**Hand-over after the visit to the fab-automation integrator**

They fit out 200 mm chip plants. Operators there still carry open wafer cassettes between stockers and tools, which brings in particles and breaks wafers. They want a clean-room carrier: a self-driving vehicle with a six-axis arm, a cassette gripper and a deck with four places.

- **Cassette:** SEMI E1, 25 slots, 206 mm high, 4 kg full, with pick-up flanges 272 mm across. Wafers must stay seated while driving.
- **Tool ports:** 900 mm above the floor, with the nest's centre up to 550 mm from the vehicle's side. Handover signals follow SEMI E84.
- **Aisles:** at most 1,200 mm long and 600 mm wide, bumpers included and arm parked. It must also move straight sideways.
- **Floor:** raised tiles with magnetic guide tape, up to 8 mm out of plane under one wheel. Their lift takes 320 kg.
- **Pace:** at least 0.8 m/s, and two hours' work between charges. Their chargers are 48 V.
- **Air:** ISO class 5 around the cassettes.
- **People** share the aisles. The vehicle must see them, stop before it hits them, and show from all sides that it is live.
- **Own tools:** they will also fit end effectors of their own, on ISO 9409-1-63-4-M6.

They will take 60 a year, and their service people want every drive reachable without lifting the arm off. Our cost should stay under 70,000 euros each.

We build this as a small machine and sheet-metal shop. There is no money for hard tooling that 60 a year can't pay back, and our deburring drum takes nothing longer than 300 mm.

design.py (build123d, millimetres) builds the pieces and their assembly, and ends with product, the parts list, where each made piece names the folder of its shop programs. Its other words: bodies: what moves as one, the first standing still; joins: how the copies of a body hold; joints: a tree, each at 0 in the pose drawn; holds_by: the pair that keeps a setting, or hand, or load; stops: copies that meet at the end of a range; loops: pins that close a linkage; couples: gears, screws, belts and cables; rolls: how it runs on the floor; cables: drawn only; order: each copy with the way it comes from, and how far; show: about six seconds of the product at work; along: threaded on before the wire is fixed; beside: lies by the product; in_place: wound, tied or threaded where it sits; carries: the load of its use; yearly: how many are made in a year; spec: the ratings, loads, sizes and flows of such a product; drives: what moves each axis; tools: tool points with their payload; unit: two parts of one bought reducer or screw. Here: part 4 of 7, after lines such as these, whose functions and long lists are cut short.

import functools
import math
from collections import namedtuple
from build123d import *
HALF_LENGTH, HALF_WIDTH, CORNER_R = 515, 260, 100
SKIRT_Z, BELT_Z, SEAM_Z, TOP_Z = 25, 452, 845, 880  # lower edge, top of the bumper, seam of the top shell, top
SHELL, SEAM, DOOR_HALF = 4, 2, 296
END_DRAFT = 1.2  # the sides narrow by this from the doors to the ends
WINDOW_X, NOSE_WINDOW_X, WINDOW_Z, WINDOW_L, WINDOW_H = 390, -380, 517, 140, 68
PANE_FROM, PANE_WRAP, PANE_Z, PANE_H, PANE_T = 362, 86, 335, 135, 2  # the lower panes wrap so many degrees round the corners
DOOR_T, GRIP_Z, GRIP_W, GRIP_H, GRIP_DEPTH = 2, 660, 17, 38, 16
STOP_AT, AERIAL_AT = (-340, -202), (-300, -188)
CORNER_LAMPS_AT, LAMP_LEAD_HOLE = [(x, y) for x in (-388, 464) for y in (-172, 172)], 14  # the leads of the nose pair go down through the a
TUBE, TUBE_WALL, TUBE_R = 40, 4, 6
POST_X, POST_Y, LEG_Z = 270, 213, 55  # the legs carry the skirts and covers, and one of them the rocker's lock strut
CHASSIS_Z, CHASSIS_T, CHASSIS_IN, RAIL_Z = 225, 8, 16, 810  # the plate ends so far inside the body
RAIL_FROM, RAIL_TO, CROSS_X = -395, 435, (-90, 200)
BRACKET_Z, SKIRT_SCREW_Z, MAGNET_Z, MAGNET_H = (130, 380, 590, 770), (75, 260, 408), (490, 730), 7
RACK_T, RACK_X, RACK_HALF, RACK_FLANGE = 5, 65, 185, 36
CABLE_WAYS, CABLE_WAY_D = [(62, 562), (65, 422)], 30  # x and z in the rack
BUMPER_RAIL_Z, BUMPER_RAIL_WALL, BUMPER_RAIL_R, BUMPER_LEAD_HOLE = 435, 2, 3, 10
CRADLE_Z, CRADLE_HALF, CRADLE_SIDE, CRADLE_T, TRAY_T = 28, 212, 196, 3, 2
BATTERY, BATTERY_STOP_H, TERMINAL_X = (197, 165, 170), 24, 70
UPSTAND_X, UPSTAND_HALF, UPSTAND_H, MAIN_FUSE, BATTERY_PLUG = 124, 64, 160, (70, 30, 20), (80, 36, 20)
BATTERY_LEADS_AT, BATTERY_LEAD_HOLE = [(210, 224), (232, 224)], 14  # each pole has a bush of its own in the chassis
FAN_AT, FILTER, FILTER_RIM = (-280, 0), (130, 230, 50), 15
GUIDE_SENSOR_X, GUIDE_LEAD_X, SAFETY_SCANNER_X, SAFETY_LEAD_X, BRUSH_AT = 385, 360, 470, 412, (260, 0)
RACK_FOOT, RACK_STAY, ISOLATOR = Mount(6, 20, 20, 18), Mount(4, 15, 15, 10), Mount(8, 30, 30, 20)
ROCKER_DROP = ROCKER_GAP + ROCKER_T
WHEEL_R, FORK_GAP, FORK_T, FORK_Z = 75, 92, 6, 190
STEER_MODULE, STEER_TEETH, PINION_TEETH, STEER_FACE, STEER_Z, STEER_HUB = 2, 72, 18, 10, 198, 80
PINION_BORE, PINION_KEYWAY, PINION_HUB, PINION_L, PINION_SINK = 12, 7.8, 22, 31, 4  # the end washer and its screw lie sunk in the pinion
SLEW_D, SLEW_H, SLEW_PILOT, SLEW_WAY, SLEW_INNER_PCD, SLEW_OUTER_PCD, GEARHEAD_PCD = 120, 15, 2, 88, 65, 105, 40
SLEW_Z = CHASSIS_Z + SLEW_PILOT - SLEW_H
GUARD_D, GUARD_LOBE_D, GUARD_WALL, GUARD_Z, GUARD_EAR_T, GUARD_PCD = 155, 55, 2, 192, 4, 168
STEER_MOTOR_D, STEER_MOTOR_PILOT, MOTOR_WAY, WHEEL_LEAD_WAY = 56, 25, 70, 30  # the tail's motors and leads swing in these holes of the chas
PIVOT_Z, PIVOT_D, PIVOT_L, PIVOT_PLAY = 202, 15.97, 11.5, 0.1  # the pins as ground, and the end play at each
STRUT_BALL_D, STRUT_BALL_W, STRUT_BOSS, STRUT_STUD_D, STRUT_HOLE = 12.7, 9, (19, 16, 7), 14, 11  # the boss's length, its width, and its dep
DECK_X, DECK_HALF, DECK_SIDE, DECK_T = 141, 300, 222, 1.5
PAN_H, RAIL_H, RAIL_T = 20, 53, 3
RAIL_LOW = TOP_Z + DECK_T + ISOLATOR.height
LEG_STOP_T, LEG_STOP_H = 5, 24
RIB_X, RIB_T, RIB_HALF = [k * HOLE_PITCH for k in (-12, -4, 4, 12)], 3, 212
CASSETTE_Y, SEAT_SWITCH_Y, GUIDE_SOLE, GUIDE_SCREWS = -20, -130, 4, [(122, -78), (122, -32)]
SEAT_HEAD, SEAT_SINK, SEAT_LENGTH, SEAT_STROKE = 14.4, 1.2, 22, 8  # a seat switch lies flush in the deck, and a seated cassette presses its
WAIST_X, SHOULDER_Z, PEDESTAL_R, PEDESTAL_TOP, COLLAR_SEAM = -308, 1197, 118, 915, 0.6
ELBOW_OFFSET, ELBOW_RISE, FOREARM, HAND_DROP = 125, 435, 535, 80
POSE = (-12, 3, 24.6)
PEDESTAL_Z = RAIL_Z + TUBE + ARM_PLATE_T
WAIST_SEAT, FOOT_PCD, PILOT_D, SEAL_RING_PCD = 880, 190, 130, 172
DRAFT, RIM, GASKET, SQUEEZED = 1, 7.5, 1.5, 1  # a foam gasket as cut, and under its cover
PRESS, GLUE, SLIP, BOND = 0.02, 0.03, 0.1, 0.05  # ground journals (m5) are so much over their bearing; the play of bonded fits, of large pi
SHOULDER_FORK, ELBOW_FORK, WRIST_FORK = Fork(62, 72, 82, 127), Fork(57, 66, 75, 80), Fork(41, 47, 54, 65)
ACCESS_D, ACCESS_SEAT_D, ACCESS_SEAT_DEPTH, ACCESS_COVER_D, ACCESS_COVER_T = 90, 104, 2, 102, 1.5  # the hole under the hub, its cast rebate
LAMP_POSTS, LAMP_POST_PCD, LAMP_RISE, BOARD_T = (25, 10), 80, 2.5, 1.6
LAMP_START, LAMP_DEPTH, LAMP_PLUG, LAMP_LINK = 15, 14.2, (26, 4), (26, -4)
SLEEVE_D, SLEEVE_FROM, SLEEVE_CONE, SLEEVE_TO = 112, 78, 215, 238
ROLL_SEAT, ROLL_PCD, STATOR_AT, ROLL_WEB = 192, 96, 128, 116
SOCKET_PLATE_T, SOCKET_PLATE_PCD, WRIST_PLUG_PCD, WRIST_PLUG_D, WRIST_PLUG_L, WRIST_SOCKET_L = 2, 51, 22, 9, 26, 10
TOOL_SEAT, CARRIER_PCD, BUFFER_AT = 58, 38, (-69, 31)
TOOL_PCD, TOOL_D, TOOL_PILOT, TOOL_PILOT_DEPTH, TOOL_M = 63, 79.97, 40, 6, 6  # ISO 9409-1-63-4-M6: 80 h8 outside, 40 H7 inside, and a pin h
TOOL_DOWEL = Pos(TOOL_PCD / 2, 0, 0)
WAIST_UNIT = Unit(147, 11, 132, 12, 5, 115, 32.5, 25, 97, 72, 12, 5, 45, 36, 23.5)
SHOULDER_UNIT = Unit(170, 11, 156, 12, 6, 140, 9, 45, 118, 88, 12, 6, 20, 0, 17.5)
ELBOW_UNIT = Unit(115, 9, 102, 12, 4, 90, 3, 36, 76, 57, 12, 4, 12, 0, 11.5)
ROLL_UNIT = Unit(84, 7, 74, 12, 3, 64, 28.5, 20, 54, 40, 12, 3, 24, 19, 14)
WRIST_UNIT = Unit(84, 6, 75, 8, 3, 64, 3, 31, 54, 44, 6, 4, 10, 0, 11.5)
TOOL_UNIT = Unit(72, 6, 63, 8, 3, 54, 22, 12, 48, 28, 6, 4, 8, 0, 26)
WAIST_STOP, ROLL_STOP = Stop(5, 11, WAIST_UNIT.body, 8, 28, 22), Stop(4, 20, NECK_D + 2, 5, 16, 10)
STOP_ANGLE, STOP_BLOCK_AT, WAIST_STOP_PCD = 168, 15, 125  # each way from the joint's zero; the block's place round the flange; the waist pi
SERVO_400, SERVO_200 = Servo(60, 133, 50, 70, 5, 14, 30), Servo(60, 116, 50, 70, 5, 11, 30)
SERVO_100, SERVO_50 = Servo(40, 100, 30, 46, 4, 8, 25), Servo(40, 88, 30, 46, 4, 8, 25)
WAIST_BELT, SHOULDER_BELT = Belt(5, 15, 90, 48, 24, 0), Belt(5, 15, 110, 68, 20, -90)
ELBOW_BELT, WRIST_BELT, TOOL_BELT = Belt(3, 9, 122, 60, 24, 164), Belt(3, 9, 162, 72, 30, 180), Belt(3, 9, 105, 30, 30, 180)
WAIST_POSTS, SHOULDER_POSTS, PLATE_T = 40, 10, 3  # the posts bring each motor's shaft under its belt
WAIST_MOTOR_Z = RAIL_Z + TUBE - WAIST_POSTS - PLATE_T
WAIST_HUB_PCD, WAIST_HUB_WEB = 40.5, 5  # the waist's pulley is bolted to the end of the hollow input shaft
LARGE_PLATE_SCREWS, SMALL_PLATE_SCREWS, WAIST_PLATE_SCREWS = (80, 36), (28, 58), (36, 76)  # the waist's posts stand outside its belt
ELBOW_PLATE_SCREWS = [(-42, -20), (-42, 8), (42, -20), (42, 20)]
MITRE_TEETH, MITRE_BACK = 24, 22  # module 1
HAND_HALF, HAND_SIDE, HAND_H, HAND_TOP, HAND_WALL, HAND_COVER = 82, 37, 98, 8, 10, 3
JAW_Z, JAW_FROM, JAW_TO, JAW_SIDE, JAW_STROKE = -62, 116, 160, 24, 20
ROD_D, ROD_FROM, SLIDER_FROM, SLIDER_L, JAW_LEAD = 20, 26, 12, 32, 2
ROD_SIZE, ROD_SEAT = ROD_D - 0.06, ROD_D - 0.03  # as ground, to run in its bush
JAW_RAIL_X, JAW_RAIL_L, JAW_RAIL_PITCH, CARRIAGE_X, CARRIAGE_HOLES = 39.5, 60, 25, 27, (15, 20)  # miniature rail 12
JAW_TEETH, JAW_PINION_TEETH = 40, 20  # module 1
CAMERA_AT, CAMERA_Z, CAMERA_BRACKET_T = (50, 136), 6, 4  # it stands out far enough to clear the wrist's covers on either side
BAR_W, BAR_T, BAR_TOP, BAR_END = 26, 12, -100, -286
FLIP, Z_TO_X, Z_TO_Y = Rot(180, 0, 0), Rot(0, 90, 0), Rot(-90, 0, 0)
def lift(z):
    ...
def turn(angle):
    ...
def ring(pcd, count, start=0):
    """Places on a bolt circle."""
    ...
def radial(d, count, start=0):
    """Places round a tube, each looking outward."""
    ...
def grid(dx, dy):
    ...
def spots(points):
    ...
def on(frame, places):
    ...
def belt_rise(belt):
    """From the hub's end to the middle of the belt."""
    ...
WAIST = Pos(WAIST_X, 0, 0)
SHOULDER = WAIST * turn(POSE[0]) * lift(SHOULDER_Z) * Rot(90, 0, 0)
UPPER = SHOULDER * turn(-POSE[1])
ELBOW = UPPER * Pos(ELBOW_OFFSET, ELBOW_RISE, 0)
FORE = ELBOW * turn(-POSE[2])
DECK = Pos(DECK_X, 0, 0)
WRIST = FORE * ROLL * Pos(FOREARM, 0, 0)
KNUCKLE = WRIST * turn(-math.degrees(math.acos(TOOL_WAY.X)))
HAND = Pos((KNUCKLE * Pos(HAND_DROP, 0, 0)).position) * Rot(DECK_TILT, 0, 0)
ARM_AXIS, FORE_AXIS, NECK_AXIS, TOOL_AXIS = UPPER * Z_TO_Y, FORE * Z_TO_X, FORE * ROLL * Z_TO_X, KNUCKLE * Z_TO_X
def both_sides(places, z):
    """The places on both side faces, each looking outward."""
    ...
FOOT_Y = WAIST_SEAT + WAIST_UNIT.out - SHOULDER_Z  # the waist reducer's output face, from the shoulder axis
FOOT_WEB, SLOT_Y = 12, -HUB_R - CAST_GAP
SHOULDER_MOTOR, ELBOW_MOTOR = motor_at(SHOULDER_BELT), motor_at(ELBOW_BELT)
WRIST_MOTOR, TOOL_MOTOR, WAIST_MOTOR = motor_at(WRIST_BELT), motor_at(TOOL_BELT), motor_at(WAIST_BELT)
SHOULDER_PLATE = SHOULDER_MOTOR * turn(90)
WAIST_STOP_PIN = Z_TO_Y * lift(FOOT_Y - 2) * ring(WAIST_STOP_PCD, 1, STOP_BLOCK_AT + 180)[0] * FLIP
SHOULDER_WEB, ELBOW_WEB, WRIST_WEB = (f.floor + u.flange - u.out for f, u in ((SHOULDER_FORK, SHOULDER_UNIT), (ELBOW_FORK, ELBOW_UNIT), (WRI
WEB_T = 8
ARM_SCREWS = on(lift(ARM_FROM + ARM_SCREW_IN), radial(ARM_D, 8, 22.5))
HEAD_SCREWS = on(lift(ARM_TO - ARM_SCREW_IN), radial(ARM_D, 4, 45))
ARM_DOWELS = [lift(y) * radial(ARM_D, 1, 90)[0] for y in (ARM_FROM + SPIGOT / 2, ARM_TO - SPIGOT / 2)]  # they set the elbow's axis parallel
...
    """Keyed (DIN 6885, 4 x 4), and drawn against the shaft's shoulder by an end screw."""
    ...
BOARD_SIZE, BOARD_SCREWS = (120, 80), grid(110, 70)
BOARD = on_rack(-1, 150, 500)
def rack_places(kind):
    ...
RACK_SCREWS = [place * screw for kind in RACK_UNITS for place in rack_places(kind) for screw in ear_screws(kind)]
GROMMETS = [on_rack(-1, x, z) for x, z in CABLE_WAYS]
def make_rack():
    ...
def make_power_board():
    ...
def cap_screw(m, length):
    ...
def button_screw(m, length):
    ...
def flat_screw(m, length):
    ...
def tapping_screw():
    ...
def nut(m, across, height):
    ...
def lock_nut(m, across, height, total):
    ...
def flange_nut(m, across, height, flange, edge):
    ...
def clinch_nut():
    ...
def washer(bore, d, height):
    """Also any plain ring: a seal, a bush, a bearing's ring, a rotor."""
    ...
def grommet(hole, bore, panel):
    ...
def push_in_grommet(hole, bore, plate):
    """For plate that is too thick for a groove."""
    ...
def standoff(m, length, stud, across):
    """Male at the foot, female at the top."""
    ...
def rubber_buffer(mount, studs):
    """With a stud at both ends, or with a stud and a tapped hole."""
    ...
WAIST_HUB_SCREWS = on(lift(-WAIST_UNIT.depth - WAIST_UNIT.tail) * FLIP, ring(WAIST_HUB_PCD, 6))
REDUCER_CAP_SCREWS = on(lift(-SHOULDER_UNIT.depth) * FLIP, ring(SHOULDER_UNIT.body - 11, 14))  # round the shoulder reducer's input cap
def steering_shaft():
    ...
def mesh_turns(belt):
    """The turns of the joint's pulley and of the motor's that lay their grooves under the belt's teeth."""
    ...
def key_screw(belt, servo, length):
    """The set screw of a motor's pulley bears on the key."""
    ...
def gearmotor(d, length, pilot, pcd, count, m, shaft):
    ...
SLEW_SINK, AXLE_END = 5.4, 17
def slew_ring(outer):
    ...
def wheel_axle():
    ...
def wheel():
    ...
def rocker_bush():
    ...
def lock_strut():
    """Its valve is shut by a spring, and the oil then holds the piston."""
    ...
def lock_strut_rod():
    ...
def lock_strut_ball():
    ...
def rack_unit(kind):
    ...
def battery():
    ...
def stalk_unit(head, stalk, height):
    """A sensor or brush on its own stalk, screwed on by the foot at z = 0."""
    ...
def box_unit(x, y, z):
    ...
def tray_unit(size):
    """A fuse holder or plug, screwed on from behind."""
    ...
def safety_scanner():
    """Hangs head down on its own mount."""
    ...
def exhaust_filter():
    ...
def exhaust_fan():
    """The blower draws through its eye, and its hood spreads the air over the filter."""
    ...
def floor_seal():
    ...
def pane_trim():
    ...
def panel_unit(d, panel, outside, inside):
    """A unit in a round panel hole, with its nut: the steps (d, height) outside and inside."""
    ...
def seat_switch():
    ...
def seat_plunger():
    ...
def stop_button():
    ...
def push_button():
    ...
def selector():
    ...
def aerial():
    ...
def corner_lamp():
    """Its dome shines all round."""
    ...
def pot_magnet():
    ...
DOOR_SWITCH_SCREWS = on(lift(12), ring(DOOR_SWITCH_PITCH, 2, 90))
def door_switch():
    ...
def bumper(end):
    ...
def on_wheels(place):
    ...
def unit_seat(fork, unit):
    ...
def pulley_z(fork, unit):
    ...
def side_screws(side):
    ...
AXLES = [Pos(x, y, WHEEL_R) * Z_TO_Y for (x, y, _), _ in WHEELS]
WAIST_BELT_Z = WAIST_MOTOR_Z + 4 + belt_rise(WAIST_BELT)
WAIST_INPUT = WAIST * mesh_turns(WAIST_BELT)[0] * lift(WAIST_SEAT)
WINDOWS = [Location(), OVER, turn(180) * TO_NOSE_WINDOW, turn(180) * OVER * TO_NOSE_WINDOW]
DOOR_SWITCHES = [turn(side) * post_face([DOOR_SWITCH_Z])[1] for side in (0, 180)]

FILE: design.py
PANES = [turn(side) * Pos(CORNER[0], y * CORNER[1], PANE_Z) * way * turn(END_DRAFT) for side in (0, 180) for y, way in ((-1, Location()), (1, FLIP))]
RACK_FEET = [Pos(x, RACK_MOUNT_Y, CHASSIS_TOP) for x in CROSS_X]
RACK_STAYS = [Pos(x, RACK_MOUNT_Y, RAIL_Z) * FLIP for x in CROSS_X]
RAIL_NUTS = [DECK * turn(side) * place * lift(-RAIL_T - DECK_T - LEG_STOP_T) * FLIP for side in (0, 180) for place in RAIL_SCREWS]
CROSS = KNUCKLE * FLIP
MITRES = [CROSS, TOOL_AXIS * turn(180 / MITRE_TEETH)]
JAWS, SLIDERS = [HAND, HAND * turn(180)], [HAND, HAND * lift(JAW_Z) * Rot(0, 180, 0) * lift(-JAW_Z)]
SHOULDER_CLIP, ELBOW_CLIP = Pos(0, -105, -SHOULDER_FORK.floor) * FLIP, Pos(-70, -30, -ELBOW_FORK.floor) * turn(75) * FLIP
SHOULDER_DRIVE = SHOULDER * SHOULDER_MOTOR * lift(SHOULDER_FORK.floor + SHOULDER_POSTS)
SEATS = [DECK * station * Pos(0, SEAT_SWITCH_Y, 0) for station in STATIONS]
FORE_PLUG, BRAKE_PLUG = lift(ELBOW_WEB - WEB_T) * FLIP, Pos(-173, -21, ELBOW_FORK.floor)
TAKEN_OFF = [Pos(-60, 420, 0) * turn(-90), Pos(260, 420, 0), Pos(130, 590, 0)]

PLACES = {
    # frame
    "Chassis plate": [Location()],
    "Post": [turn(side) * Pos(x, -POST_Y, 0) for side in (0, 180) for x in (-POST_X, POST_X)],
    "Leg": [turn(side) * Pos(x, -POST_Y, 0) for side in (0, 180) for x in (-POST_X, POST_X)],
    "Top rail": [Pos(0, y, RAIL_Z + TUBE / 2) * Z_TO_X for y in (-POST_Y, POST_Y)],
    "Cross rail": [Pos(x, 0, RAIL_Z + TUBE / 2) * Z_TO_Y for x in CROSS_X],
    "Arm plate": [Location()],
    "Deck stud": on(DECK, ISOLATORS),
    "Strut stud": [STRUT * STRUT_EYES[1] * lift(STRUT_BALL_W / 2 + STRUT_STUD_L) * FLIP],
    "Floor panel": [lift(CHASSIS_TOP) * turn(side) for side in (0, 180)],
    "Floor seal": [Location()],
    "Obstacle scanner": on(lift(CHASSIS_TOP), SCANNERS),
    "Scanner screw": [lift(CHASSIS_Z) * spot * place * FLIP for spot in SCANNERS for place in PAIR],
    "Safety scanner": [lift(CHASSIS_Z) * place * FLIP for place in SAFETY_SCANNERS],
    "Safety scanner screw": [lift(CHASSIS_TOP) * spot * place for spot in SAFETY_SCANNERS for place in WIDE_PAIR],
    "Guide sensor": [lift(CHASSIS_Z) * place * FLIP for place in GUIDE_SENSORS],
    "Earthing brush": [Pos(*BRUSH_AT, CHASSIS_Z) * FLIP],
    "Stalk screw": [lift(CHASSIS_TOP) * spot * place for spot in STALKS for place in PAIR],
    "Guide lead bush": on(lift(CHASSIS_TOP), GUIDE_LEADS + SAFETY_LEADS + [STRUT_LEAD]),
    "Battery lead bush": on(lift(CHASSIS_TOP), spots(BATTERY_LEADS_AT)),
    "Exhaust filter": [Pos(*FAN_AT, CHASSIS_TOP)],
    "Exhaust fan": [Pos(*FAN_AT, CHASSIS_TOP + FILTER[2])],
    "Fan screw": on(Pos(*FAN_AT, CHASSIS_TOP + FILTER[2] + 3), FAN_SCREWS),
    # rocker
    "Rocker": [ROCKER],
    "Rocker bush": on(ROCKER, PIVOT_BORES),
    "Rocker trunnion": [place * lift(PIVOT_Z) * turn(-90) * Rot(90, 0, 0) for place in TRUNNIONS],
    "Trunnion screw": [lift(CHASSIS_TOP) * place * screw for place in TRUNNIONS for screw in TRUNNION_SCREWS],
    "Motor collar": [place * STEER_MOTOR for place in OVER_TAIL_WHEELS],
    "Wheel lead bush": OVER_TAIL_WHEELS,
    "Lock strut": [STRUT],
    "Lock strut rod": [STRUT],
    "Lock strut ball": on(STRUT, STRUT_EYES),
    "Strut screw": [STRUT * eye * lift(STRUT_BALL_W / 2) for eye in (STRUT_EYES[0], STRUT_EYES[1] * FLIP)],
    # wheel modules
    "Steering bearing outer ring": [m * lift(SLEW_Z + SLEW_H) * SLEW_TURN * FLIP for m in MODULES],
    "Steering bearing inner ring": on_wheels(lift(SLEW_Z)),
    "Steering bearing screw": [m * lift(SLEW_Z + SLEW_SINK) * place * FLIP for m in NOSE_MODULES for place in SLEW_SCREWS],
    "Tail bearing screw": [m * lift(SLEW_Z + SLEW_SINK) * place * FLIP for m in TAIL_MODULES for place in SLEW_SCREWS],
    "Steering stop screw": on_wheels(lift(SLEW_Z + SLEW_H) * STOP_SCREW),
    "Steering motor": [m * STEER_MOTOR * lift(CHASSIS_TOP) * FLIP for m in MODULES],
    "Steering motor shaft": [m * STEER_MOTOR * lift(CHASSIS_TOP) * turn(180 / PINION_TEETH) * FLIP for m in MODULES],
    "Steering motor screw": [m * STEER_MOTOR * lift(CHASSIS_Z) * place * FLIP for m in MODULES for place in ring(GEARHEAD_PCD, 4, 45)],
    "Steering pinion": [m * STEER_MOTOR * lift(STEER_Z) * turn(180 / PINION_TEETH) for m in MODULES],
    "Pinion washer": [m * STEER_MOTOR * lift(STEER_Z + PINION_SINK) * FLIP for m in MODULES],
    "Pinion screw": [m * STEER_MOTOR * lift(STEER_Z + PINION_SINK - 1) * FLIP for m in MODULES],
    "Steering gear": on_wheels(lift(STEER_Z)),
    "Gear guard": MODULES,
    "Guard screw": [m * lift(CHASSIS_Z - GUARD_EAR_T) * place * FLIP for m in MODULES for place in GUARD_SCREWS],
    "Wheel fork": [place * turn(side) for place in on_wheels(Location())[:2] for side in (0, 180)],
    "Short wheel fork": [place * turn(side) for place in on_wheels(lift(ROCKER_DROP))[2:] for side in (0, 180)],
    "Fork screw": [m * place * FLIP for m in on_wheels(lift(FORK_Z - FORK_T)) for place in FORK_SCREWS],
    "Wheel drive": AXLES,
    "Wheel": AXLES,
    "Axle nut": [m * side * lift(FORK_GAP / 2 + FORK_T) for m in AXLES for side in (Location(), FLIP)],
    # battery
    "Battery cradle": [Location()],
    "Cradle screw": [lift(CHASSIS_Z - CRADLE_T) * place * FLIP for place in CRADLE_SCREWS],
    "Battery tray": [lift(TRAY_Z)],
    "Battery": on(lift(TRAY_Z + TRAY_T), grid(BATTERY[0] + 0.4, BATTERY[1] + 0.4)),
    "Battery stop": [lift(TRAY_Z + TRAY_T) * turn(side) for side in (0, 180)],
    "Main fuse": [lift(TRAY_Z) * FUSE_SEAT],
    "Battery plug": [lift(TRAY_Z) * PLUG_SEAT],
    "Tray unit screw": [lift(TRAY_Z) * unit * place * lift(-TRAY_T) * FLIP for unit in (FUSE_SEAT, PLUG_SEAT) for place in TRAY_UNIT_SCREWS],
    "Cradle nut": [lift(CRADLE_Z) * place * FLIP for place in LOCK_SCREWS],
    "Battery lock washer": on(lift(TRAY_Z + TRAY_T + BATTERY_STOP_H), LOCK_SCREWS),
    "Battery lock screw": on(lift(TRAY_Z + TRAY_T + BATTERY_STOP_H + 1.6), LOCK_SCREWS),
    # rack
    "Rack foot": RACK_FEET,
    "Rack stay": RACK_STAYS,
    "Rack": [Location()],
    "Rack grommet": GROMMETS,
    "Rack foot nut": [place * lift(RACK_FOOT.height + RACK_T) for place in RACK_FEET],
    "Rack stay nut": [place * lift(RACK_STAY.height + RACK_T) for place in RACK_STAYS],
    "Servo amplifier": rack_places("amplifier"),
    "Jaw driver": rack_places("jaw driver"),
    "Controller": rack_places("controller"),
    "Vision unit": rack_places("vision"),
    "Converter": rack_places("converter"),
    "Radio modem": rack_places("radio"),
    "Safety relay": rack_places("relay"),
    "Brake release unit": rack_places("release"),
    "Contactor": rack_places("contactor"),
    "Branch fuse": rack_places("branch"),
    "Isolator": rack_places("isolator"),
    "Unit screw": [place * lift(3) for place in RACK_SCREWS],
    "Board standoff": on(BOARD, BOARD_SCREWS),
    "Power board": [BOARD * lift(10)],
    "Board screw": on(BOARD * lift(10 + BOARD_T), BOARD_SCREWS),
    # body shells
    "Top shell": [Location()],
    "Nose cap": [Location()],
    "Stop legend": [Pos(*STOP_AT, TOP_Z)],
    "Stop button": [Pos(*STOP_AT, TOP_Z + 0.5)],
    "Stop button nut": [Pos(*STOP_AT, TOP_Z - SHELL - 4)],
    "Aerial": [Pos(*AERIAL_AT, TOP_Z)],
    "Aerial nut": [Pos(*AERIAL_AT, TOP_Z - SHELL - 4)],
    "Corner lamp": on(lift(TOP_Z), spots(CORNER_LAMPS_AT)),
    "Corner lamp nut": on(lift(TOP_Z - SHELL - 4), spots(CORNER_LAMPS_AT)),
    "Tail cover": [Location()],
    "Nose cover": [Location()],
    "Lower cover": [turn(0), turn(180)],
    "Cover bracket": [turn(side) * place * turn(0 if place.position.X > 0 else 180) for side in (0, 180) for place in post_face(BRACKET_Z)],
    "Bracket screw": [turn(side) * place for side in (0, 180) for place in post_face(BRACKET_Z, 2)],
    "Window bezel": WINDOWS,
    "Window glass": WINDOWS,
    "Optical port": [place * Pos(WINDOW_X + 10, BEZEL_FLOOR + 3, WINDOW_Z) * Z_TO_Y for place in WINDOWS],
    "Corner pane": PANES,
    "Pane trim": PANES,
    "Service socket": [SOCKET],
    "Charge socket": [CHARGE_SOCKET],
    "Socket nut": [place * lift(-SHELL - 4) for place in (SOCKET, CHARGE_SOCKET)],
    "Reset button": [RESET],
    "Release button": [RELEASE],
    "Release selector": [SELECTOR],
    "Button nut": [place * lift(-SHELL - 4) for place in (RESET, RELEASE, SELECTOR)],
    "Skirt standoff": [turn(side) * place for side in (0, 180) for place in post_face(SKIRT_SCREW_Z)],
    "Bumper rail": [turn(0), turn(180)],
    "Bumper rail screw": [turn(side) * place for side in (0, 180) for place in post_face([BUMPER_RAIL_Z], BUMPER_RAIL_WALL)],
    "Bumper grommet": [turn(side) * SIDE_LEAD * lift(-DOOR_T - PANEL_GAP) * FLIP for side in (0, 180)],
    "Skirt": [turn(0), turn(180)],
    "Skirt screw": [turn(side) * place for side in (0, 180) for place in post_face(SKIRT_SCREW_Z, PANEL_GAP + DOOR_T)],
    "Magnet standoff": [turn(side) * place for side in (0, 180) for place in post_face(MAGNET_Z)],
    "Door magnet": [turn(side) * place for side in (0, 180) for place in post_face(MAGNET_Z, PANEL_GAP - MAGNET_H)],
    "Door switch": DOOR_SWITCHES,
    "Door switch screw": [switch * place for switch in DOOR_SWITCHES for place in DOOR_SWITCH_SCREWS],
    "Door": [turn(0), turn(180)],
    "Finger cup": [turn(side) * Pos(0, DOOR_T - HALF_WIDTH, GRIP_Z) * Rot(90, 0, 0) * place for side in (0, 180) for place in ring(2 * DOOR_HALF, 2)],
    "End bumper": [lift(BUMPER_Z) * turn(side) for side in (0, 180)],
    "Side bumper": [lift(BUMPER_Z) * turn(side) for side in (0, 180)],
    # deck
    "Deck pan": [DECK * lift(TOP_Z)],
    "Deck grommet": [DECK * Pos(*DECK_LEAD, TOP_Z + DECK_T)],
    "Deck isolator": on(DECK * lift(TOP_Z + DECK_T), ISOLATORS),
    "Deck rail": [DECK, DECK * turn(180)],
    "Isolator screw": on(DECK * lift(RAIL_LOW + RAIL_T), ISOLATORS),
    "Deck": [DECK],
    "Deck rib": [DECK * Pos(x, 0, 0) for x in RIB_X],
    "Leg stop": [DECK, DECK * turn(180)],
    "Rail screw": [DECK * turn(side) * place for side in (0, 180) for place in RAIL_SCREWS],
    "Rail washer": RAIL_NUTS,
    "Rail nut": [place * lift(0.8) for place in RAIL_NUTS],
    "Right guide": on(DECK, STATIONS),
    "Left guide": on(DECK, STATIONS),
    "Guide screw": [DECK * station * Pos(x, y, -DECK_T) * FLIP for station in STATIONS for x, y in GUIDE_SPOTS],
    "Seat switch": SEATS,
    "Seat plunger": [place * lift(-SEAT_STROKE * (k == 1)) for k, place in enumerate(SEATS)],
    "Seat switch nut": [place * lift(-DECK_T - 4) for place in SEATS],
    # J1 waist
    "Pedestal": [WAIST * lift(PEDESTAL_Z)],
    "Pedestal screw": on(WAIST * lift(RAIL_Z + TUBE) * FLIP, ring(FOOT_PCD, 8, 22.5)),
    "Waist reducer": [WAIST * lift(WAIST_SEAT)],
    "Waist reducer output": [WAIST * turn(POSE[0]) * lift(WAIST_SEAT)],
    "Waist reducer input": [WAIST_INPUT],
    "Waist flange screw": on(WAIST * lift(WAIST_SEAT + WAIST_UNIT.flange), ring(WAIST_UNIT.pcd, WAIST_UNIT.screws)[2:]),
    "Waist stop": [WAIST * lift(WAIST_SEAT + WAIST_UNIT.flange) * turn(STOP_BLOCK_AT)],
    "Waist stop screw": on(WAIST * lift(WAIST_SEAT + WAIST_UNIT.flange + WAIST_STOP.base), ring(WAIST_UNIT.pcd, WAIST_UNIT.screws)[:2]),
    "Seal ring": [WAIST * lift(PEDESTAL_TOP)],
    "Waist seal": [WAIST * lift(PEDESTAL_TOP)],
    "Seal ring screw": on(WAIST * lift(PEDESTAL_TOP + 7), ring(SEAL_RING_PCD, 12, 15)),
    "Waist pulley": [WAIST_INPUT * lift(-WAIST_UNIT.depth - WAIST_UNIT.tail - WAIST_HUB_WEB)],
    "Waist hub screw": [WAIST_INPUT * place * lift(WAIST_HUB_WEB) for place in WAIST_HUB_SCREWS],
    "Waist standoff": on(WAIST_PLATE * lift(RAIL_Z + TUBE) * FLIP, grid(*WAIST_PLATE_SCREWS)),
    "Waist motor": [WAIST_PLATE * lift(WAIST_MOTOR_Z)],
    "Waist motor shaft": [WAIST_PLATE * lift(WAIST_MOTOR_Z) * mesh_turns(WAIST_BELT)[1]],
    "Waist motor plate": [WAIST_PLATE * lift(WAIST_MOTOR_Z)],
    "Waist motor screw": on(WAIST_PLATE * lift(WAIST_MOTOR_Z) * lift(PLATE_T), ring(SERVO_200.pcd, 4, 45)),
    "Waist plate screw": on(WAIST_PLATE * lift(WAIST_MOTOR_Z) * FLIP, grid(*WAIST_PLATE_SCREWS)),
    "Waist motor pulley": [WAIST_PLATE * lift(WAIST_MOTOR_Z) * mesh_turns(WAIST_BELT)[1] * lift(4)],
    "Waist pulley screw": [WAIST_PLATE * lift(WAIST_MOTOR_Z) * mesh_turns(WAIST_BELT)[1] * lift(4) * key_screw(WAIST_BELT, SERVO_200, 5)],
    "Waist belt": [WAIST * lift(WAIST_BELT_Z)],
    # shoulder housing and J2
    "Shoulder housing": [SHOULDER],
    "Waist wear sleeve": [SHOULDER * Z_TO_Y * lift(FOOT_Y)],
    "Waist stop pin": [SHOULDER * WAIST_STOP_PIN * lift(-WAIST_STOP.pin_in)],
    "Waist output screw": on(SHOULDER * Z_TO_Y * lift(FOOT_Y + FOOT_WEB), ring(WAIST_UNIT.out_pcd, WAIST_UNIT.out_screws)),
    "Waist liner": [SHOULDER * Z_TO_Y * lift(FOOT_Y + FOOT_WEB)],
    "Access cover": [SHOULDER * Z_TO_Y * lift(SLOT_Y - ACCESS_SEAT_DEPTH)],
    "Shoulder reducer": [SHOULDER * unit_seat(SHOULDER_FORK, SHOULDER_UNIT)],
    "Shoulder reducer output": [UPPER * unit_seat(SHOULDER_FORK, SHOULDER_UNIT) * turn(30)],
    "Shoulder reducer input": [SHOULDER * mesh_turns(SHOULDER_BELT)[0] * unit_seat(SHOULDER_FORK, SHOULDER_UNIT)],
    "Shoulder flange screw": on(SHOULDER * lift(SHOULDER_FORK.floor + SHOULDER_UNIT.flange), ring(SHOULDER_UNIT.pcd, SHOULDER_UNIT.screws)),
    "Reducer cap screw": on(SHOULDER * unit_seat(SHOULDER_FORK, SHOULDER_UNIT), REDUCER_CAP_SCREWS),
    "Shoulder output screw": on(UPPER * lift(SHOULDER_WEB - WEB_T) * FLIP, ring(SHOULDER_UNIT.out_pcd, SHOULDER_UNIT.out_screws, 30)),
    "Shoulder seal": [UPPER * lift(SHOULDER_FORK.gap - 1) * FLIP],
    "Shoulder pulley": [SHOULDER * mesh_turns(SHOULDER_BELT)[0] * lift(pulley_z(SHOULDER_FORK, SHOULDER_UNIT))],
    "Shoulder end washer": [SHOULDER * lift(pulley_z(SHOULDER_FORK, SHOULDER_UNIT) + SHOULDER_BELT.width + 1)],
    "Shoulder end screw": [SHOULDER * lift(pulley_z(SHOULDER_FORK, SHOULDER_UNIT) + SHOULDER_BELT.width + 3)],
    "Shoulder standoff": on(SHOULDER * SHOULDER_PLATE * lift(SHOULDER_FORK.floor), grid(*LARGE_PLATE_SCREWS)),
    "Shoulder motor": [SHOULDER_DRIVE * turn(-90)],
    "Shoulder motor shaft": [SHOULDER_DRIVE * mesh_turns(SHOULDER_BELT)[1]],
    "Shoulder motor plate": [SHOULDER_DRIVE * turn(90)],
    "Shoulder motor screw": on(SHOULDER_DRIVE * lift(PLATE_T), ring(SERVO_400.pcd, 4, 45)),
    "Shoulder plate screw": on(SHOULDER_DRIVE * turn(90) * lift(PLATE_T), grid(*LARGE_PLATE_SCREWS)),
    "Shoulder motor pulley": [SHOULDER_DRIVE * mesh_turns(SHOULDER_BELT)[1] * lift(4)],
    "Shoulder pulley screw": [SHOULDER_DRIVE * mesh_turns(SHOULDER_BELT)[1] * lift(4) * key_screw(SHOULDER_BELT, SERVO_400, 5)],
    "Shoulder belt": [SHOULDER * turn(SHOULDER_BELT.angle) * lift(pulley_z(SHOULDER_FORK, SHOULDER_UNIT) + 2 + SHOULDER_BELT.width / 2)],
    "Shoulder gasket": [SHOULDER * lift(SHOULDER_FORK.face), SHOULDER * lift(-SHOULDER_FORK.face - GASKET)],
    "Shoulder belt cover": [TAKEN_OFF[0]],
    "Shoulder cable cover": [SHOULDER * lift(-SHOULDER_FORK.face - SQUEEZED)],
    "Shoulder cover screw": on(SHOULDER, side_screws(SHOULDER_SIDE)),
    "Shoulder sleeve": [SHOULDER * FLIP * lift(SHOULDER_FORK.floor)],
    "Shoulder bearing inner ring": [SHOULDER * lift(1 - SHOULDER_FORK.gap)],
    "Shoulder bearing outer ring": [SHOULDER * lift(1 - SHOULDER_FORK.gap)],
    "Shoulder sleeve screw": on(SHOULDER * FLIP * lift(SHOULDER_FORK.floor + 3), ring(SHOULDER_FORK.bore + 12, 6)),
    "Shoulder clip": [SHOULDER * SHOULDER_CLIP],
    # upper arm and J3
    "Shoulder hub": [UPPER],
    "Arm tube": [ARM_AXIS],
    "Arm screw": on(ARM_AXIS, ARM_SCREWS),
    "Lamp lens": [ARM_AXIS * lift(sum(LAMP_ROWS) / 2)],
    "Elbow head": [ELBOW],
    "Head screw": on(ARM_AXIS, HEAD_SCREWS),
    "Arm dowel": [ARM_AXIS * place * lift(-12.1) for place in ARM_DOWELS],
    "Lamp board": [ARM_AXIS * lift(y) for y in LAMP_BOARD_Y],
    "Upper lamp standoff": on(ARM_AXIS * lift(HEAD_END), LAMP_SCREWS),
    "Lower lamp standoff": on(ARM_AXIS * lift(LAMP_BOARD_Y[1]), LAMP_SCREWS),
    "Lamp board screw": on(ARM_AXIS * lift(LAMP_BOARD_Y[0]), LAMP_SCREWS),
    "Lamp": [ARM_AXIS * place * lift(-LAMP_DEPTH) for place in LAMPS],
    "Elbow reducer": [ELBOW * unit_seat(ELBOW_FORK, ELBOW_UNIT)],
    "Elbow reducer output": [FORE * unit_seat(ELBOW_FORK, ELBOW_UNIT) * turn(30)],
    "Elbow reducer input": [ELBOW * mesh_turns(ELBOW_BELT)[0] * unit_seat(ELBOW_FORK, ELBOW_UNIT)],
    "Elbow flange screw": on(ELBOW * lift(ELBOW_FORK.floor + ELBOW_UNIT.flange), ring(ELBOW_UNIT.pcd, ELBOW_UNIT.screws)),
    "Elbow output screw": on(FORE * lift(ELBOW_WEB - WEB_T) * FLIP, ring(ELBOW_UNIT.out_pcd, ELBOW_UNIT.out_screws, 30)),
    "Elbow seal": [FORE * lift(ELBOW_FORK.gap - 1) * FLIP],

    "Elbow pulley": [ELBOW * mesh_turns(ELBOW_BELT)[0] * lift(pulley_z(ELBOW_FORK, ELBOW_UNIT))],
    "Elbow end washer": [ELBOW * lift(pulley_z(ELBOW_FORK, ELBOW_UNIT) + ELBOW_BELT.width + 1)],
    "Elbow end screw": [ELBOW * lift(pulley_z(ELBOW_FORK, ELBOW_UNIT) + ELBOW_BELT.width + 2)],
    "Elbow motor": [ELBOW * ELBOW_MOTOR * lift(ELBOW_FORK.floor) * turn(90)],
    "Elbow motor shaft": [ELBOW * ELBOW_MOTOR * lift(ELBOW_FORK.floor) * mesh_turns(ELBOW_BELT)[1]],
    "Elbow motor plate": [ELBOW * ELBOW_MOTOR * lift(ELBOW_FORK.floor)],
    "Elbow motor screw": on(ELBOW * ELBOW_MOTOR * lift(ELBOW_FORK.floor) * lift(PLATE_T), ring(SERVO_200.pcd, 4, 45)),
    "Elbow plate screw": on(ELBOW * ELBOW_MOTOR * lift(ELBOW_FORK.floor) * lift(PLATE_T), spots(ELBOW_PLATE_SCREWS)),
    "Elbow motor pulley": [ELBOW * ELBOW_MOTOR * lift(ELBOW_FORK.floor) * mesh_turns(ELBOW_BELT)[1] * lift(8)],
    "Elbow pulley screw": [ELBOW * ELBOW_MOTOR * lift(ELBOW_FORK.floor) * mesh_turns(ELBOW_BELT)[1] * lift(8) * key_screw(ELBOW_BELT, SERVO_200, 5)],
    "Elbow belt": [ELBOW * turn(ELBOW_BELT.angle) * lift(pulley_z(ELBOW_FORK, ELBOW_UNIT) + 2 + ELBOW_BELT.width / 2)],
    "Elbow gasket": [ELBOW * lift(ELBOW_FORK.face), ELBOW * lift(-ELBOW_FORK.face - GASKET)],
    "Elbow belt cover": [TAKEN_OFF[1]],
    "Elbow cable cover": [ELBOW * lift(-ELBOW_FORK.face - SQUEEZED)],
    "Elbow cover screw": on(ELBOW, side_screws(ELBOW_SIDE)),
    "Elbow sleeve": [ELBOW * FLIP * lift(ELBOW_FORK.floor)],
    "Elbow bearing inner ring": [ELBOW * lift(1 - ELBOW_FORK.gap)],
    "Elbow bearing outer ring": [ELBOW * lift(1 - ELBOW_FORK.gap)],
    "Elbow sleeve screw": on(ELBOW * FLIP * lift(ELBOW_FORK.floor + 3), ring(ELBOW_FORK.bore + 12, 6)),
    "Elbow clip": [ELBOW * ELBOW_CLIP],
    "Brake plug": [ELBOW * BRAKE_PLUG],
    # forearm and J4
    "Elbow barrel": [FORE],
    "Forearm harness plug": [FORE * FORE_PLUG],
    "Roll housing": [FORE_AXIS],
    "Roll housing screw": on(FORE_AXIS * lift(SLEEVE_FROM + 12), ring(ROLL_PCD, 8, 22.5)),
    "Roll reducer": [FORE_AXIS * lift(ROLL_SEAT)],
    "Roll reducer output": [NECK_AXIS * lift(ROLL_SEAT)],
    "Roll reducer input": [FORE_AXIS * lift(ROLL_SEAT)],
    "Roll flange screw": on(FORE_AXIS * lift(ROLL_SEAT + ROLL_UNIT.flange), ring(ROLL_UNIT.pcd, ROLL_UNIT.screws)[2:]),
    "Roll stop": [FORE_AXIS * lift(ROLL_SEAT + ROLL_UNIT.flange) * turn(STOP_BLOCK_AT)],
    "Roll stop screw": on(FORE_AXIS * lift(ROLL_SEAT + ROLL_UNIT.flange + ROLL_STOP.base), ring(ROLL_UNIT.pcd, ROLL_UNIT.screws)[:2]),
    "Roll shaft": [FORE_AXIS],
    "Roll shaft screw": on(FORE_AXIS, ROLL_SHAFT_SCREWS),
    "Roll stator": [FORE_AXIS * lift(STATOR_AT)],
    "Roll rotor": [FORE_AXIS * lift(STATOR_AT + 5)],
    "Roll bearing inner ring": [FORE_AXIS * lift(ROLL_WEB + 3)],
    "Roll bearing outer ring": [FORE_AXIS * lift(ROLL_WEB + 3)],
    "Roll brake": [FORE_AXIS * lift(ROLL_WEB - 20)],
    "Roll brake hub": [FORE_AXIS * lift(ROLL_WEB - 16)],
    "Roll brake screw": on(FORE_AXIS * lift(ROLL_WEB - 20), [place * FLIP for place in ring(BRAKE_PCD, 3)]),
    "Roll encoder": [FORE_AXIS * lift(ROLL_WEB - 30)],
    "Roll encoder ring": [FORE_AXIS * lift(ROLL_WEB - 29)],
    "Liner support": [FORE_AXIS],
    "Forearm sleeve": [FORE_AXIS],
    "Forearm sleeve screw": on(FORE_AXIS, SLEEVE_SCREWS),
    # wrist fork and J5
    "Forearm neck": [NECK_AXIS],
    "Roll stop pin": [NECK_AXIS * ROLL_STOP_PIN * lift(-ROLL_STOP.pin_in)],
    "Roll output screw": on(NECK_AXIS * lift(ROLL_OUT + WEB_T), ring(ROLL_UNIT.out_pcd, ROLL_UNIT.out_screws)),
    "Roll liner": [NECK_AXIS],
    "Wrist fork": [WRIST],
    "Socket plate": [WRIST * SOCKET_PLATE],
    "Socket plate screw": on(WRIST * SOCKET_PLATE * lift(SOCKET_PLATE_T), SOCKET_PLATE_SCREWS),
    "Wrist plug": on(WRIST * SOCKET_PLATE, WRIST_PLUGS.values()),
    "Wrist plug nut": [WRIST * SOCKET_PLATE * place * lift(-SOCKET_PLATE_T) * FLIP for place in WRIST_PLUGS.values()],
    "Neck screw": on(NECK_AXIS, NECK_SCREWS),
    "Neck dowel": [NECK_AXIS * NECK_DOWEL * lift(-8.1)],
    "Wrist buffer": [WRIST * Pos(BUFFER_AT[0], side * BUFFER_AT[1], 0) for side in (1, -1)],
    "Buffer pin": on(WRIST, both_sides([Pos(BUFFER_AT[0], side * BUFFER_AT[1], 0) for side in (1, -1)], WRIST_FORK.floor - 24)),
    "Wrist reducer": [WRIST * unit_seat(WRIST_FORK, WRIST_UNIT)],
    "Wrist reducer output": [KNUCKLE * unit_seat(WRIST_FORK, WRIST_UNIT) * turn(30)],
    "Wrist reducer input": [WRIST * mesh_turns(WRIST_BELT)[0] * unit_seat(WRIST_FORK, WRIST_UNIT)],
    "Wrist flange screw": on(WRIST * lift(WRIST_FORK.floor + WRIST_UNIT.flange), ring(WRIST_UNIT.pcd, WRIST_UNIT.screws)),
    "Wrist output screw": on(KNUCKLE * lift(WRIST_WEB - 6) * FLIP, ring(WRIST_UNIT.out_pcd, WRIST_UNIT.out_screws, 30)),
    "Wrist seal": [KNUCKLE * lift(WRIST_FORK.gap - 1) * FLIP],
    "Wrist pulley": [WRIST * mesh_turns(WRIST_BELT)[0] * lift(pulley_z(WRIST_FORK, WRIST_UNIT))],
    "Wrist end washer": [WRIST * lift(pulley_z(WRIST_FORK, WRIST_UNIT) + WRIST_BELT.width + 1)],
    "Wrist end screw": [WRIST * lift(pulley_z(WRIST_FORK, WRIST_UNIT) + WRIST_BELT.width + 2)],
    "Wrist motor": [WRIST * WRIST_MOTOR * lift(WRIST_FORK.floor)],
    "Wrist motor shaft": [WRIST * WRIST_MOTOR * lift(WRIST_FORK.floor) * mesh_turns(WRIST_BELT)[1]],
    "Wrist motor plate": [WRIST * WRIST_MOTOR * lift(WRIST_FORK.floor)],
    "Wrist motor screw": on(WRIST * WRIST_MOTOR * lift(WRIST_FORK.floor) * lift(PLATE_T), ring(SERVO_100.pcd, 4, 45)),
    "Wrist plate screw": on(WRIST * WRIST_MOTOR * lift(WRIST_FORK.floor) * lift(PLATE_T), grid(*SMALL_PLATE_SCREWS)),
    "Wrist motor pulley": [WRIST * WRIST_MOTOR * lift(WRIST_FORK.floor) * mesh_turns(WRIST_BELT)[1] * lift(5)],
    "Wrist pulley screw": [WRIST * WRIST_MOTOR * lift(WRIST_FORK.floor) * mesh_turns(WRIST_BELT)[1] * lift(5) * key_screw(WRIST_BELT, SERVO_100, 6)],
    "Wrist belt": [WRIST * turn(WRIST_BELT.angle) * lift(pulley_z(WRIST_FORK, WRIST_UNIT) + 2 + WRIST_BELT.width / 2)],
    "Wrist gasket": [WRIST * lift(WRIST_FORK.face), WRIST * lift(-WRIST_FORK.face - GASKET)],
    "Wrist belt cover": [TAKEN_OFF[2]],
    "Wrist cable cover": [WRIST * lift(-WRIST_FORK.face - SQUEEZED)],
    "Wrist cover screw": on(WRIST, side_screws(WRIST_SIDE)),
    "Cable outlet": [WRIST * OUTLET],
    "Outlet bush": [WRIST * OUTLET * lift(-10)],
    "Outlet screw": on(WRIST * OUTLET * lift(3), OUTLET_SCREWS),
    "Outlet plug": [WRIST * OUTLET * OUTLET_SOCKET],
    "Outlet nut": [WRIST * OUTLET * OUTLET_SOCKET * lift(-7)],
    # knuckle and J6
    "Wrist knuckle": [KNUCKLE],
    "Mitre carrier": [CROSS * lift(WRIST_FORK.gap - 1)],
    "Carrier screw": on(CROSS * lift(WRIST_FORK.gap + 5.5), ring(CARRIER_PCD, 3, 60)),
    "Wrist bearing inner ring": [CROSS * lift(WRIST_FORK.gap)],
    "Wrist bearing outer ring": [CROSS * lift(WRIST_FORK.gap)],
    "Cross shaft": [CROSS],
    "Cross bearing inner ring": [CROSS * lift(24), CROSS * lift(45)],
    "Cross bearing outer ring": [CROSS * lift(24), CROSS * lift(45)],
    "Mitre gear": MITRES,
    "Mitre screw": [place * lift(MITRE_BACK - 4) * radial(16, 1)[0] for place in MITRES],
    "Cross pulley": [WRIST * FLIP * mesh_turns(TOOL_BELT)[0] * lift(WRIST_FORK.floor + 5)],
    "Cross pulley screw": [WRIST * FLIP * mesh_turns(TOOL_BELT)[0] * lift(WRIST_FORK.floor + 8) * radial(20, 1)[0]],
    "Tool motor": [WRIST * FLIP * TOOL_MOTOR * lift(WRIST_FORK.floor)],
    "Tool motor shaft": [WRIST * FLIP * TOOL_MOTOR * lift(WRIST_FORK.floor) * mesh_turns(TOOL_BELT)[1]],
    "Tool motor plate": [WRIST * FLIP * TOOL_MOTOR * lift(WRIST_FORK.floor)],
    "Tool motor screw": on(WRIST * FLIP * TOOL_MOTOR * lift(WRIST_FORK.floor) * lift(PLATE_T), ring(SERVO_50.pcd, 4, 45)),
    "Tool plate screw": on(WRIST * FLIP * TOOL_MOTOR * lift(WRIST_FORK.floor) * lift(PLATE_T), grid(*SMALL_PLATE_SCREWS)),
    "Tool motor pulley": [WRIST * FLIP * TOOL_MOTOR * lift(WRIST_FORK.floor) * mesh_turns(TOOL_BELT)[1] * lift(5)],
    "Tool pulley screw": [WRIST * FLIP * TOOL_MOTOR * lift(WRIST_FORK.floor) * mesh_turns(TOOL_BELT)[1] * lift(5) * key_screw(TOOL_BELT, SERVO_50, 6)],
    "Tool belt": [WRIST * FLIP * turn(TOOL_BELT.angle) * lift(WRIST_FORK.floor + 5 + belt_rise(TOOL_BELT))],
    "Tool reducer": [TOOL_AXIS * lift(TOOL_SEAT) * turn(22.5)],
    "Tool reducer output": [HAND * lift(HAND_DROP - TOOL_SEAT) * FLIP],
    "Tool reducer input": [TOOL_AXIS * lift(TOOL_SEAT)],
    "Tool flange screw": on(TOOL_AXIS * lift(TOOL_SEAT + TOOL_UNIT.flange), ring(TOOL_UNIT.pcd, TOOL_UNIT.screws, 22.5)),
    # gripper
    "Tool flange": [HAND],
    "Tool output screw": on(HAND * lift(TOOL_PILOT_DEPTH) * FLIP, ring(TOOL_UNIT.out_pcd, TOOL_UNIT.out_screws)),
    "Tool dowel": [HAND * TOOL_DOWEL * lift(-HAND_TOP)],
    "Gripper top": [HAND],
    "Gripper mount screw": on(HAND * lift(-HAND_TOP) * FLIP, ring(TOOL_PCD, 4, 45)),
    "Gripper body": [HAND],
    "Gripper top screw": on(HAND, TOP_SCREWS),
    "Gripper cover": [HAND],
    "Gripper cover screw": on(HAND, COVER_SCREWS),
    "Rod bush": [side * JAW_AXIS * lift(HAND_POCKET) for side in JAWS],
    "Jaw rail": [HAND * Pos(side * JAW_RAIL_X, HAND_SIDE - HAND_BACK_T, JAW_Z) * Rot(90, 0, 0) for side in (1, -1)],
    "Jaw carriage": [HAND * Pos(side * CARRIAGE_X, HAND_SIDE - HAND_BACK_T, JAW_Z) * Rot(90, 0, 0) for side in (1, -1)],
    "Jaw rail screw": on(HAND, GUIDE_RAIL_SCREWS),
    "Screw wall": [HAND],
    "Wall screw": on(HAND, WALL_SCREWS),
    "Jaw motor": [HAND * JAW_MOTOR_AXIS * lift(-9)],
    "Jaw motor shaft": [HAND * JAW_MOTOR_AXIS * lift(-20.8)],
    "Jaw motor screw": on(HAND * JAW_MOTOR_AXIS * lift(-1), ring(17, 2, 90)),
    "Jaw pinion": [HAND * JAW_MOTOR_AXIS * lift(1) * turn(180 / JAW_PINION_TEETH)],
    "Jaw pinion screw": [HAND * JAW_MOTOR_AXIS * lift(1) * turn(180 / JAW_PINION_TEETH) * hub_screw(4)],
    "Jaw screw": [HAND * JAW_AXIS * lift(-52)],
    "Jaw nut": [side * JAW_AXIS * lift(SLIDER_FROM) for side in JAWS],
    "Jaw bearing inner ring": [HAND * JAW_AXIS * lift(-6)],
    "Jaw bearing outer ring": [HAND * JAW_AXIS * lift(-6)],
    "Jaw gear": [HAND * JAW_AXIS * lift(1)],
    "Jaw gear screw": [HAND * JAW_AXIS * lift(1) * hub_screw(8) * lift(-GLUE / 2)],
    "Jaw slider": SLIDERS,
    "Slider screw": [side * place for side in SLIDERS for place in SLIDER_SCREWS],
    "Jaw rod": [side * JAW_AXIS for side in SLIDERS],
    "Rod screw": [side * ROD_SCREW * lift(ROD_SIZE / 2 - 9) for side in SLIDERS],
    "Rod pin": [side * ROD_PIN * lift(-8) for side in SLIDERS],
    "Jaw pin": [side * JAW_AXIS * JAW_PIN * lift(-5) for side in SLIDERS],
    "Bellows": [side * JAW_AXIS * lift(HAND_HALF) for side in JAWS],
    "Right jaw": [HAND],
    "Left jaw": [HAND],
    "Jaw bolt": [side * JAW_AXIS * lift(JAW_TO - 7) for side in JAWS],
    "Right finger": [HAND],
    "Left finger": [HAND],
    "Finger screw": [side * Pos(0, way * place.position.Y - place.position.Y, 0) * place for side, way in zip(JAWS, (1, -1)) for place in FINGER_SCREWS],
    "Sensor bar": [HAND],
    "Sensor bar screw": [HAND * place * lift(BAR_T) for place in BAR_SCREWS],
    "Mapping sensor": [HAND * BAR_FOOT],
    "Mapping sensor nut": [HAND * BAR_FOOT],
    "Camera bracket": [HAND],
    "Camera bracket screw": [HAND * place * lift(CAMERA_BRACKET_T) for place in BRACKET_SCREWS],
    "Camera": [HAND * Pos(*CAMERA_AT, CAMERA_Z)],
    "Camera screw": on(HAND, CAMERA_SCREWS),
    "Camera lens": [HAND * Pos(*CAMERA_AT, CAMERA_Z) * FLIP],
    "Gripper plug": [HAND * SPARE_PORT],
    "Gripper gland": [HAND * LEAD_PORT],
    "Cassette sensor": [HAND * CASSETTE_SENSOR],
    "Cassette sensor nut": [HAND * CASSETTE_SENSOR * lift(8)],
    "Cassette": [HAND * CASSETTE],
}


def placed(name, piece):
    return [place * piece for place in PLACES[name]]


if __name__ == "__main__":
    assembly = Compound(children=[
        *placed("Chassis plate", make_chassis()),  # Chassis plate
        *placed("Post", make_post()),  # Post
        *placed("Leg", make_leg()),  # Leg
        *placed("Top rail", make_top_rail()),  # Top rail
        *placed("Cross rail", make_cross_rail()),  # Cross rail
        *placed("Arm plate", make_arm_plate()),  # Arm plate
        *placed("Deck stud", make_deck_stud()),  # Deck stud
        *placed("Strut stud", make_strut_stud()),  # Strut stud
        *placed("Floor panel", make_floor_panel()),  # Floor panel
        *placed("Floor seal", floor_seal()),  # Floor seal
        *placed("Obstacle scanner", stalk_unit((36, 36, 70), 14, 140)),  # Obstacle scanner
        *placed("Scanner screw", flat_screw(5, 16)),  # Scanner screw
        *placed("Safety scanner", safety_scanner()),  # Safety scanner
        *placed("Safety scanner screw", cap_screw(5, 16)),  # Safety scanner screw
        *placed("Guide sensor", stalk_unit((24, 130, 22), 14, 195)),  # Guide sensor
        *placed("Earthing brush", stalk_unit((10, 60, 40), 10, CHASSIS_Z)),  # Earthing brush
        *placed("Stalk screw", cap_screw(5, 16)),  # Stalk screw
        *placed("Guide lead bush", push_in_grommet(12, 5, CHASSIS_T)),  # Guide lead bush
        *placed("Battery lead bush", push_in_grommet(BATTERY_LEAD_HOLE, 9, CHASSIS_T)),  # Battery lead bush
        *placed("Exhaust filter", exhaust_filter()),  # Exhaust filter
        *placed("Exhaust fan", exhaust_fan()),  # Exhaust fan
        *placed("Fan screw", cap_screw(5, 60)),  # Fan screw
        *placed("Rocker", make_rocker()),  # Rocker
        *placed("Rocker bush", rocker_bush()),  # Rocker bush
        *placed("Rocker trunnion", make_rocker_trunnion()),  # Rocker trunnion
        *placed("Trunnion screw", cap_screw(6, 16)),  # Trunnion screw
        *placed("Motor collar", make_motor_collar()),  # Motor collar
        *placed("Wheel lead bush", push_in_grommet(WHEEL_LEAD_WAY, 24, CHASSIS_T)),  # Wheel lead bush
        *placed("Lock strut", lock_strut()),  # Lock strut
        *placed("Lock strut rod", lock_strut_rod()),  # Lock strut rod
        *placed("Lock strut ball", lock_strut_ball()),  # Lock strut ball
        *placed("Strut screw", cap_screw(6, 20)),  # Strut screw
        *placed("Steering bearing outer ring", slew_ring(True)),  # Steering bearing outer ring
        *placed("Steering bearing inner ring", slew_ring(False)),  # Steering bearing inner ring
        *placed("Steering bearing screw", cap_screw(5, 16)),  # Steering bearing screw
        *placed("Tail bearing screw", cap_screw(5, 20)),  # Tail bearing screw
        *placed("Steering stop screw", cap_screw(5, 12)),  # Steering stop screw
        *placed("Steering motor", gearmotor(STEER_MOTOR_D, 140, STEER_MOTOR_PILOT - 0.06, GEARHEAD_PCD, 4, 5, 12)),  # Steering motor
        *placed("Steering motor shaft", steering_shaft()),  # Steering motor shaft
        *placed("Steering motor screw", cap_screw(5, 16)),  # Steering motor screw
        *placed("Steering pinion", make_steering_pinion()),  # Steering pinion
        *placed("Pinion washer", washer(5.3, 15, 1)),  # Pinion washer
        *placed("Pinion screw", button_screw(5, 12)),  # Pinion screw
        *placed("Steering gear", make_steering_gear()),  # Steering gear
        *placed("Gear guard", make_gear_guard()),  # Gear guard
        *placed("Guard screw", button_screw(4, 10)),  # Guard screw
        *placed("Wheel fork", make_wheel_fork()),  # Wheel fork
        *placed("Short wheel fork", make_short_wheel_fork()),  # Short wheel fork
        *placed("Fork screw", cap_screw(5, 40)),  # Fork screw
        *placed("Wheel drive", wheel_axle()),  # Wheel drive
        *placed("Wheel", wheel()),  # Wheel
        *placed("Axle nut", flange_nut(12, 18, 12, 26, 1.8)),  # Axle nut
        *placed("Battery cradle", make_battery_cradle()),  # Battery cradle
        *placed("Cradle screw", button_screw(8, 12)),  # Cradle screw
        *placed("Battery tray", make_battery_tray()),  # Battery tray
        *placed("Battery", battery()),  # Battery
        *placed("Battery stop", make_battery_stop()),  # Battery stop
        *placed("Main fuse", tray_unit(MAIN_FUSE)),  # Main fuse
        *placed("Battery plug", tray_unit(BATTERY_PLUG)),  # Battery plug
        *placed("Tray unit screw", button_screw(4, 8)),  # Tray unit screw
        *placed("Cradle nut", clinch_nut()),  # Cradle nut
        *placed("Battery lock washer", washer(6.4, 18, 1.6)),  # Battery lock washer
        *placed("Battery lock screw", cap_screw(6, 35)),  # Battery lock screw
        *placed("Rack foot", rubber_buffer(RACK_FOOT, 2)),  # Rack foot
        *placed("Rack stay", rubber_buffer(RACK_STAY, 2)),  # Rack stay
        *placed("Rack", make_rack()),  # Rack
        *placed("Rack grommet", push_in_grommet(CABLE_WAY_D, 24, RACK_T)),  # Rack grommet
        *placed("Rack foot nut", lock_nut(6, 10, 5.2, 7)),  # Rack foot nut
        *placed("Rack stay nut", lock_nut(4, 7, 3.2, 5)),  # Rack stay nut
        *placed("Servo amplifier", rack_unit("amplifier")),  # Servo amplifier
        *placed("Jaw driver", rack_unit("jaw driver")),  # Jaw driver
        *placed("Controller", rack_unit("controller")),  # Controller
        *placed("Vision unit", rack_unit("vision")),  # Vision unit
        *placed("Converter", rack_unit("converter")),  # Converter
        *placed("Radio modem", rack_unit("radio")),  # Radio modem
        *placed("Safety relay", rack_unit("relay")),  # Safety relay
        *placed("Brake release unit", rack_unit("release")),  # Brake release unit
        *placed("Contactor", rack_unit("contactor")),  # Contactor
        *placed("Branch fuse", rack_unit("branch")),  # Branch fuse
        *placed("Isolator", rack_unit("isolator")),  # Isolator
        *placed("Unit screw", button_screw(4, 8)),  # Unit screw
        *placed("Board standoff", standoff(3, 10, 6, 5.5)),  # Board standoff
        *placed("Power board", make_power_board()),  # Power board
        *placed("Board screw", button_screw(3, 6)),  # Board screw
        *placed("Top shell", make_top_shell()),  # Top shell
        *placed("Nose cap", make_nose_cap()),  # Nose cap
        *placed("Stop legend", washer(22.3, 60, 0.5)),  # Stop legend
        *placed("Stop button", stop_button()),  # Stop button
        *placed("Stop button nut", nut(22, 27, 4)),  # Stop button nut
        *placed("Aerial", aerial()),  # Aerial
        *placed("Aerial nut", nut(10, 14, 4)),  # Aerial nut
        *placed("Corner lamp", corner_lamp()),  # Corner lamp
        *placed("Corner lamp nut", nut(10, 14, 4)),  # Corner lamp nut
        *placed("Tail cover", make_tail_cover()),  # Tail cover
        *placed("Nose cover", make_nose_cover()),  # Nose cover
        *placed("Lower cover", make_lower_cover()),  # Lower cover
        *placed("Cover bracket", make_cover_bracket()),  # Cover bracket
        *placed("Bracket screw", button_screw(4, 8)),  # Bracket screw
        *placed("Window bezel", make_window_bezel()),  # Window bezel
        *placed("Window glass", make_window_glass()),  # Window glass
        *placed("Optical port", box_unit(84, 36, 22)),  # Optical port
        *placed("Corner pane", make_corner_pane()),  # Corner pane
        *placed("Pane trim", pane_trim()),  # Pane trim
        *placed("Service socket", panel_unit(20, SHELL, [(27, 3), (18, 22)], [(20, 12)])),  # Service socket
        *placed("Charge socket", panel_unit(20, SHELL, [(27, 3), (22, 10)], [(20, 12)])),  # Charge socket
        *placed("Socket nut", nut(20, 24, 4)),  # Socket nut
        *placed("Reset button", push_button()),  # Reset button
        *placed("Release button", push_button()),  # Release button
        *placed("Release selector", selector()),  # Release selector
        *placed("Button nut", nut(22, 27, 4)),  # Button nut
        *placed("Skirt standoff", standoff(3, PANEL_GAP, 6, 5.5)),  # Skirt standoff
        *placed("Bumper rail", make_bumper_rail()),  # Bumper rail
        *placed("Bumper rail screw", cap_screw(5, 10)),  # Bumper rail screw
        *placed("Bumper grommet", grommet(BUMPER_LEAD_HOLE, 5, BUMPER_RAIL_WALL)),  # Bumper grommet
        *placed("Skirt", make_skirt()),  # Skirt
        *placed("Skirt screw", flat_screw(3, 8)),  # Skirt screw
        *placed("Magnet standoff", standoff(4, PANEL_GAP - MAGNET_H, 8, 7)),  # Magnet standoff
        *placed("Door magnet", pot_magnet()),  # Door magnet
        *placed("Door switch", door_switch()),  # Door switch
        *placed("Door switch screw", cap_screw(4, 16)),  # Door switch screw
        *placed("Door", make_door()),  # Door
        *placed("Finger cup", make_finger_cup()),  # Finger cup
        *placed("End bumper", bumper(True)),  # End bumper
        *placed("Side bumper", bumper(False)),  # Side bumper
        *placed("Deck pan", make_deck_pan()),  # Deck pan
        *placed("Deck grommet", grommet(16, 12, DECK_T)),  # Deck grommet
        *placed("Deck isolator", rubber_buffer(ISOLATOR, 1)),  # Deck isolator
        *placed("Deck rail", make_deck_rail()),  # Deck rail
        *placed("Isolator screw", button_screw(8, 10)),  # Isolator screw
        *placed("Deck", make_deck()),  # Deck
        *placed("Deck rib", make_deck_rib()),  # Deck rib
        *placed("Leg stop", make_leg_stop()),  # Leg stop
        *placed("Rail screw", button_screw(4, 16)),  # Rail screw
        *placed("Rail washer", washer(4.3, 9, 0.8)),  # Rail washer
        *placed("Rail nut", lock_nut(4, 7, 3.2, 5)),  # Rail nut
        *placed("Right guide", make_right_guide()),  # Right guide
        *placed("Left guide", make_left_guide()),  # Left guide
        *placed("Guide screw", tapping_screw()),  # Guide screw
        *placed("Seat switch", seat_switch()),  # Seat switch
        *placed("Seat plunger", seat_plunger()),  # Seat plunger
        *placed("Seat switch nut", nut(12, 17, 4)),  # Seat switch nut
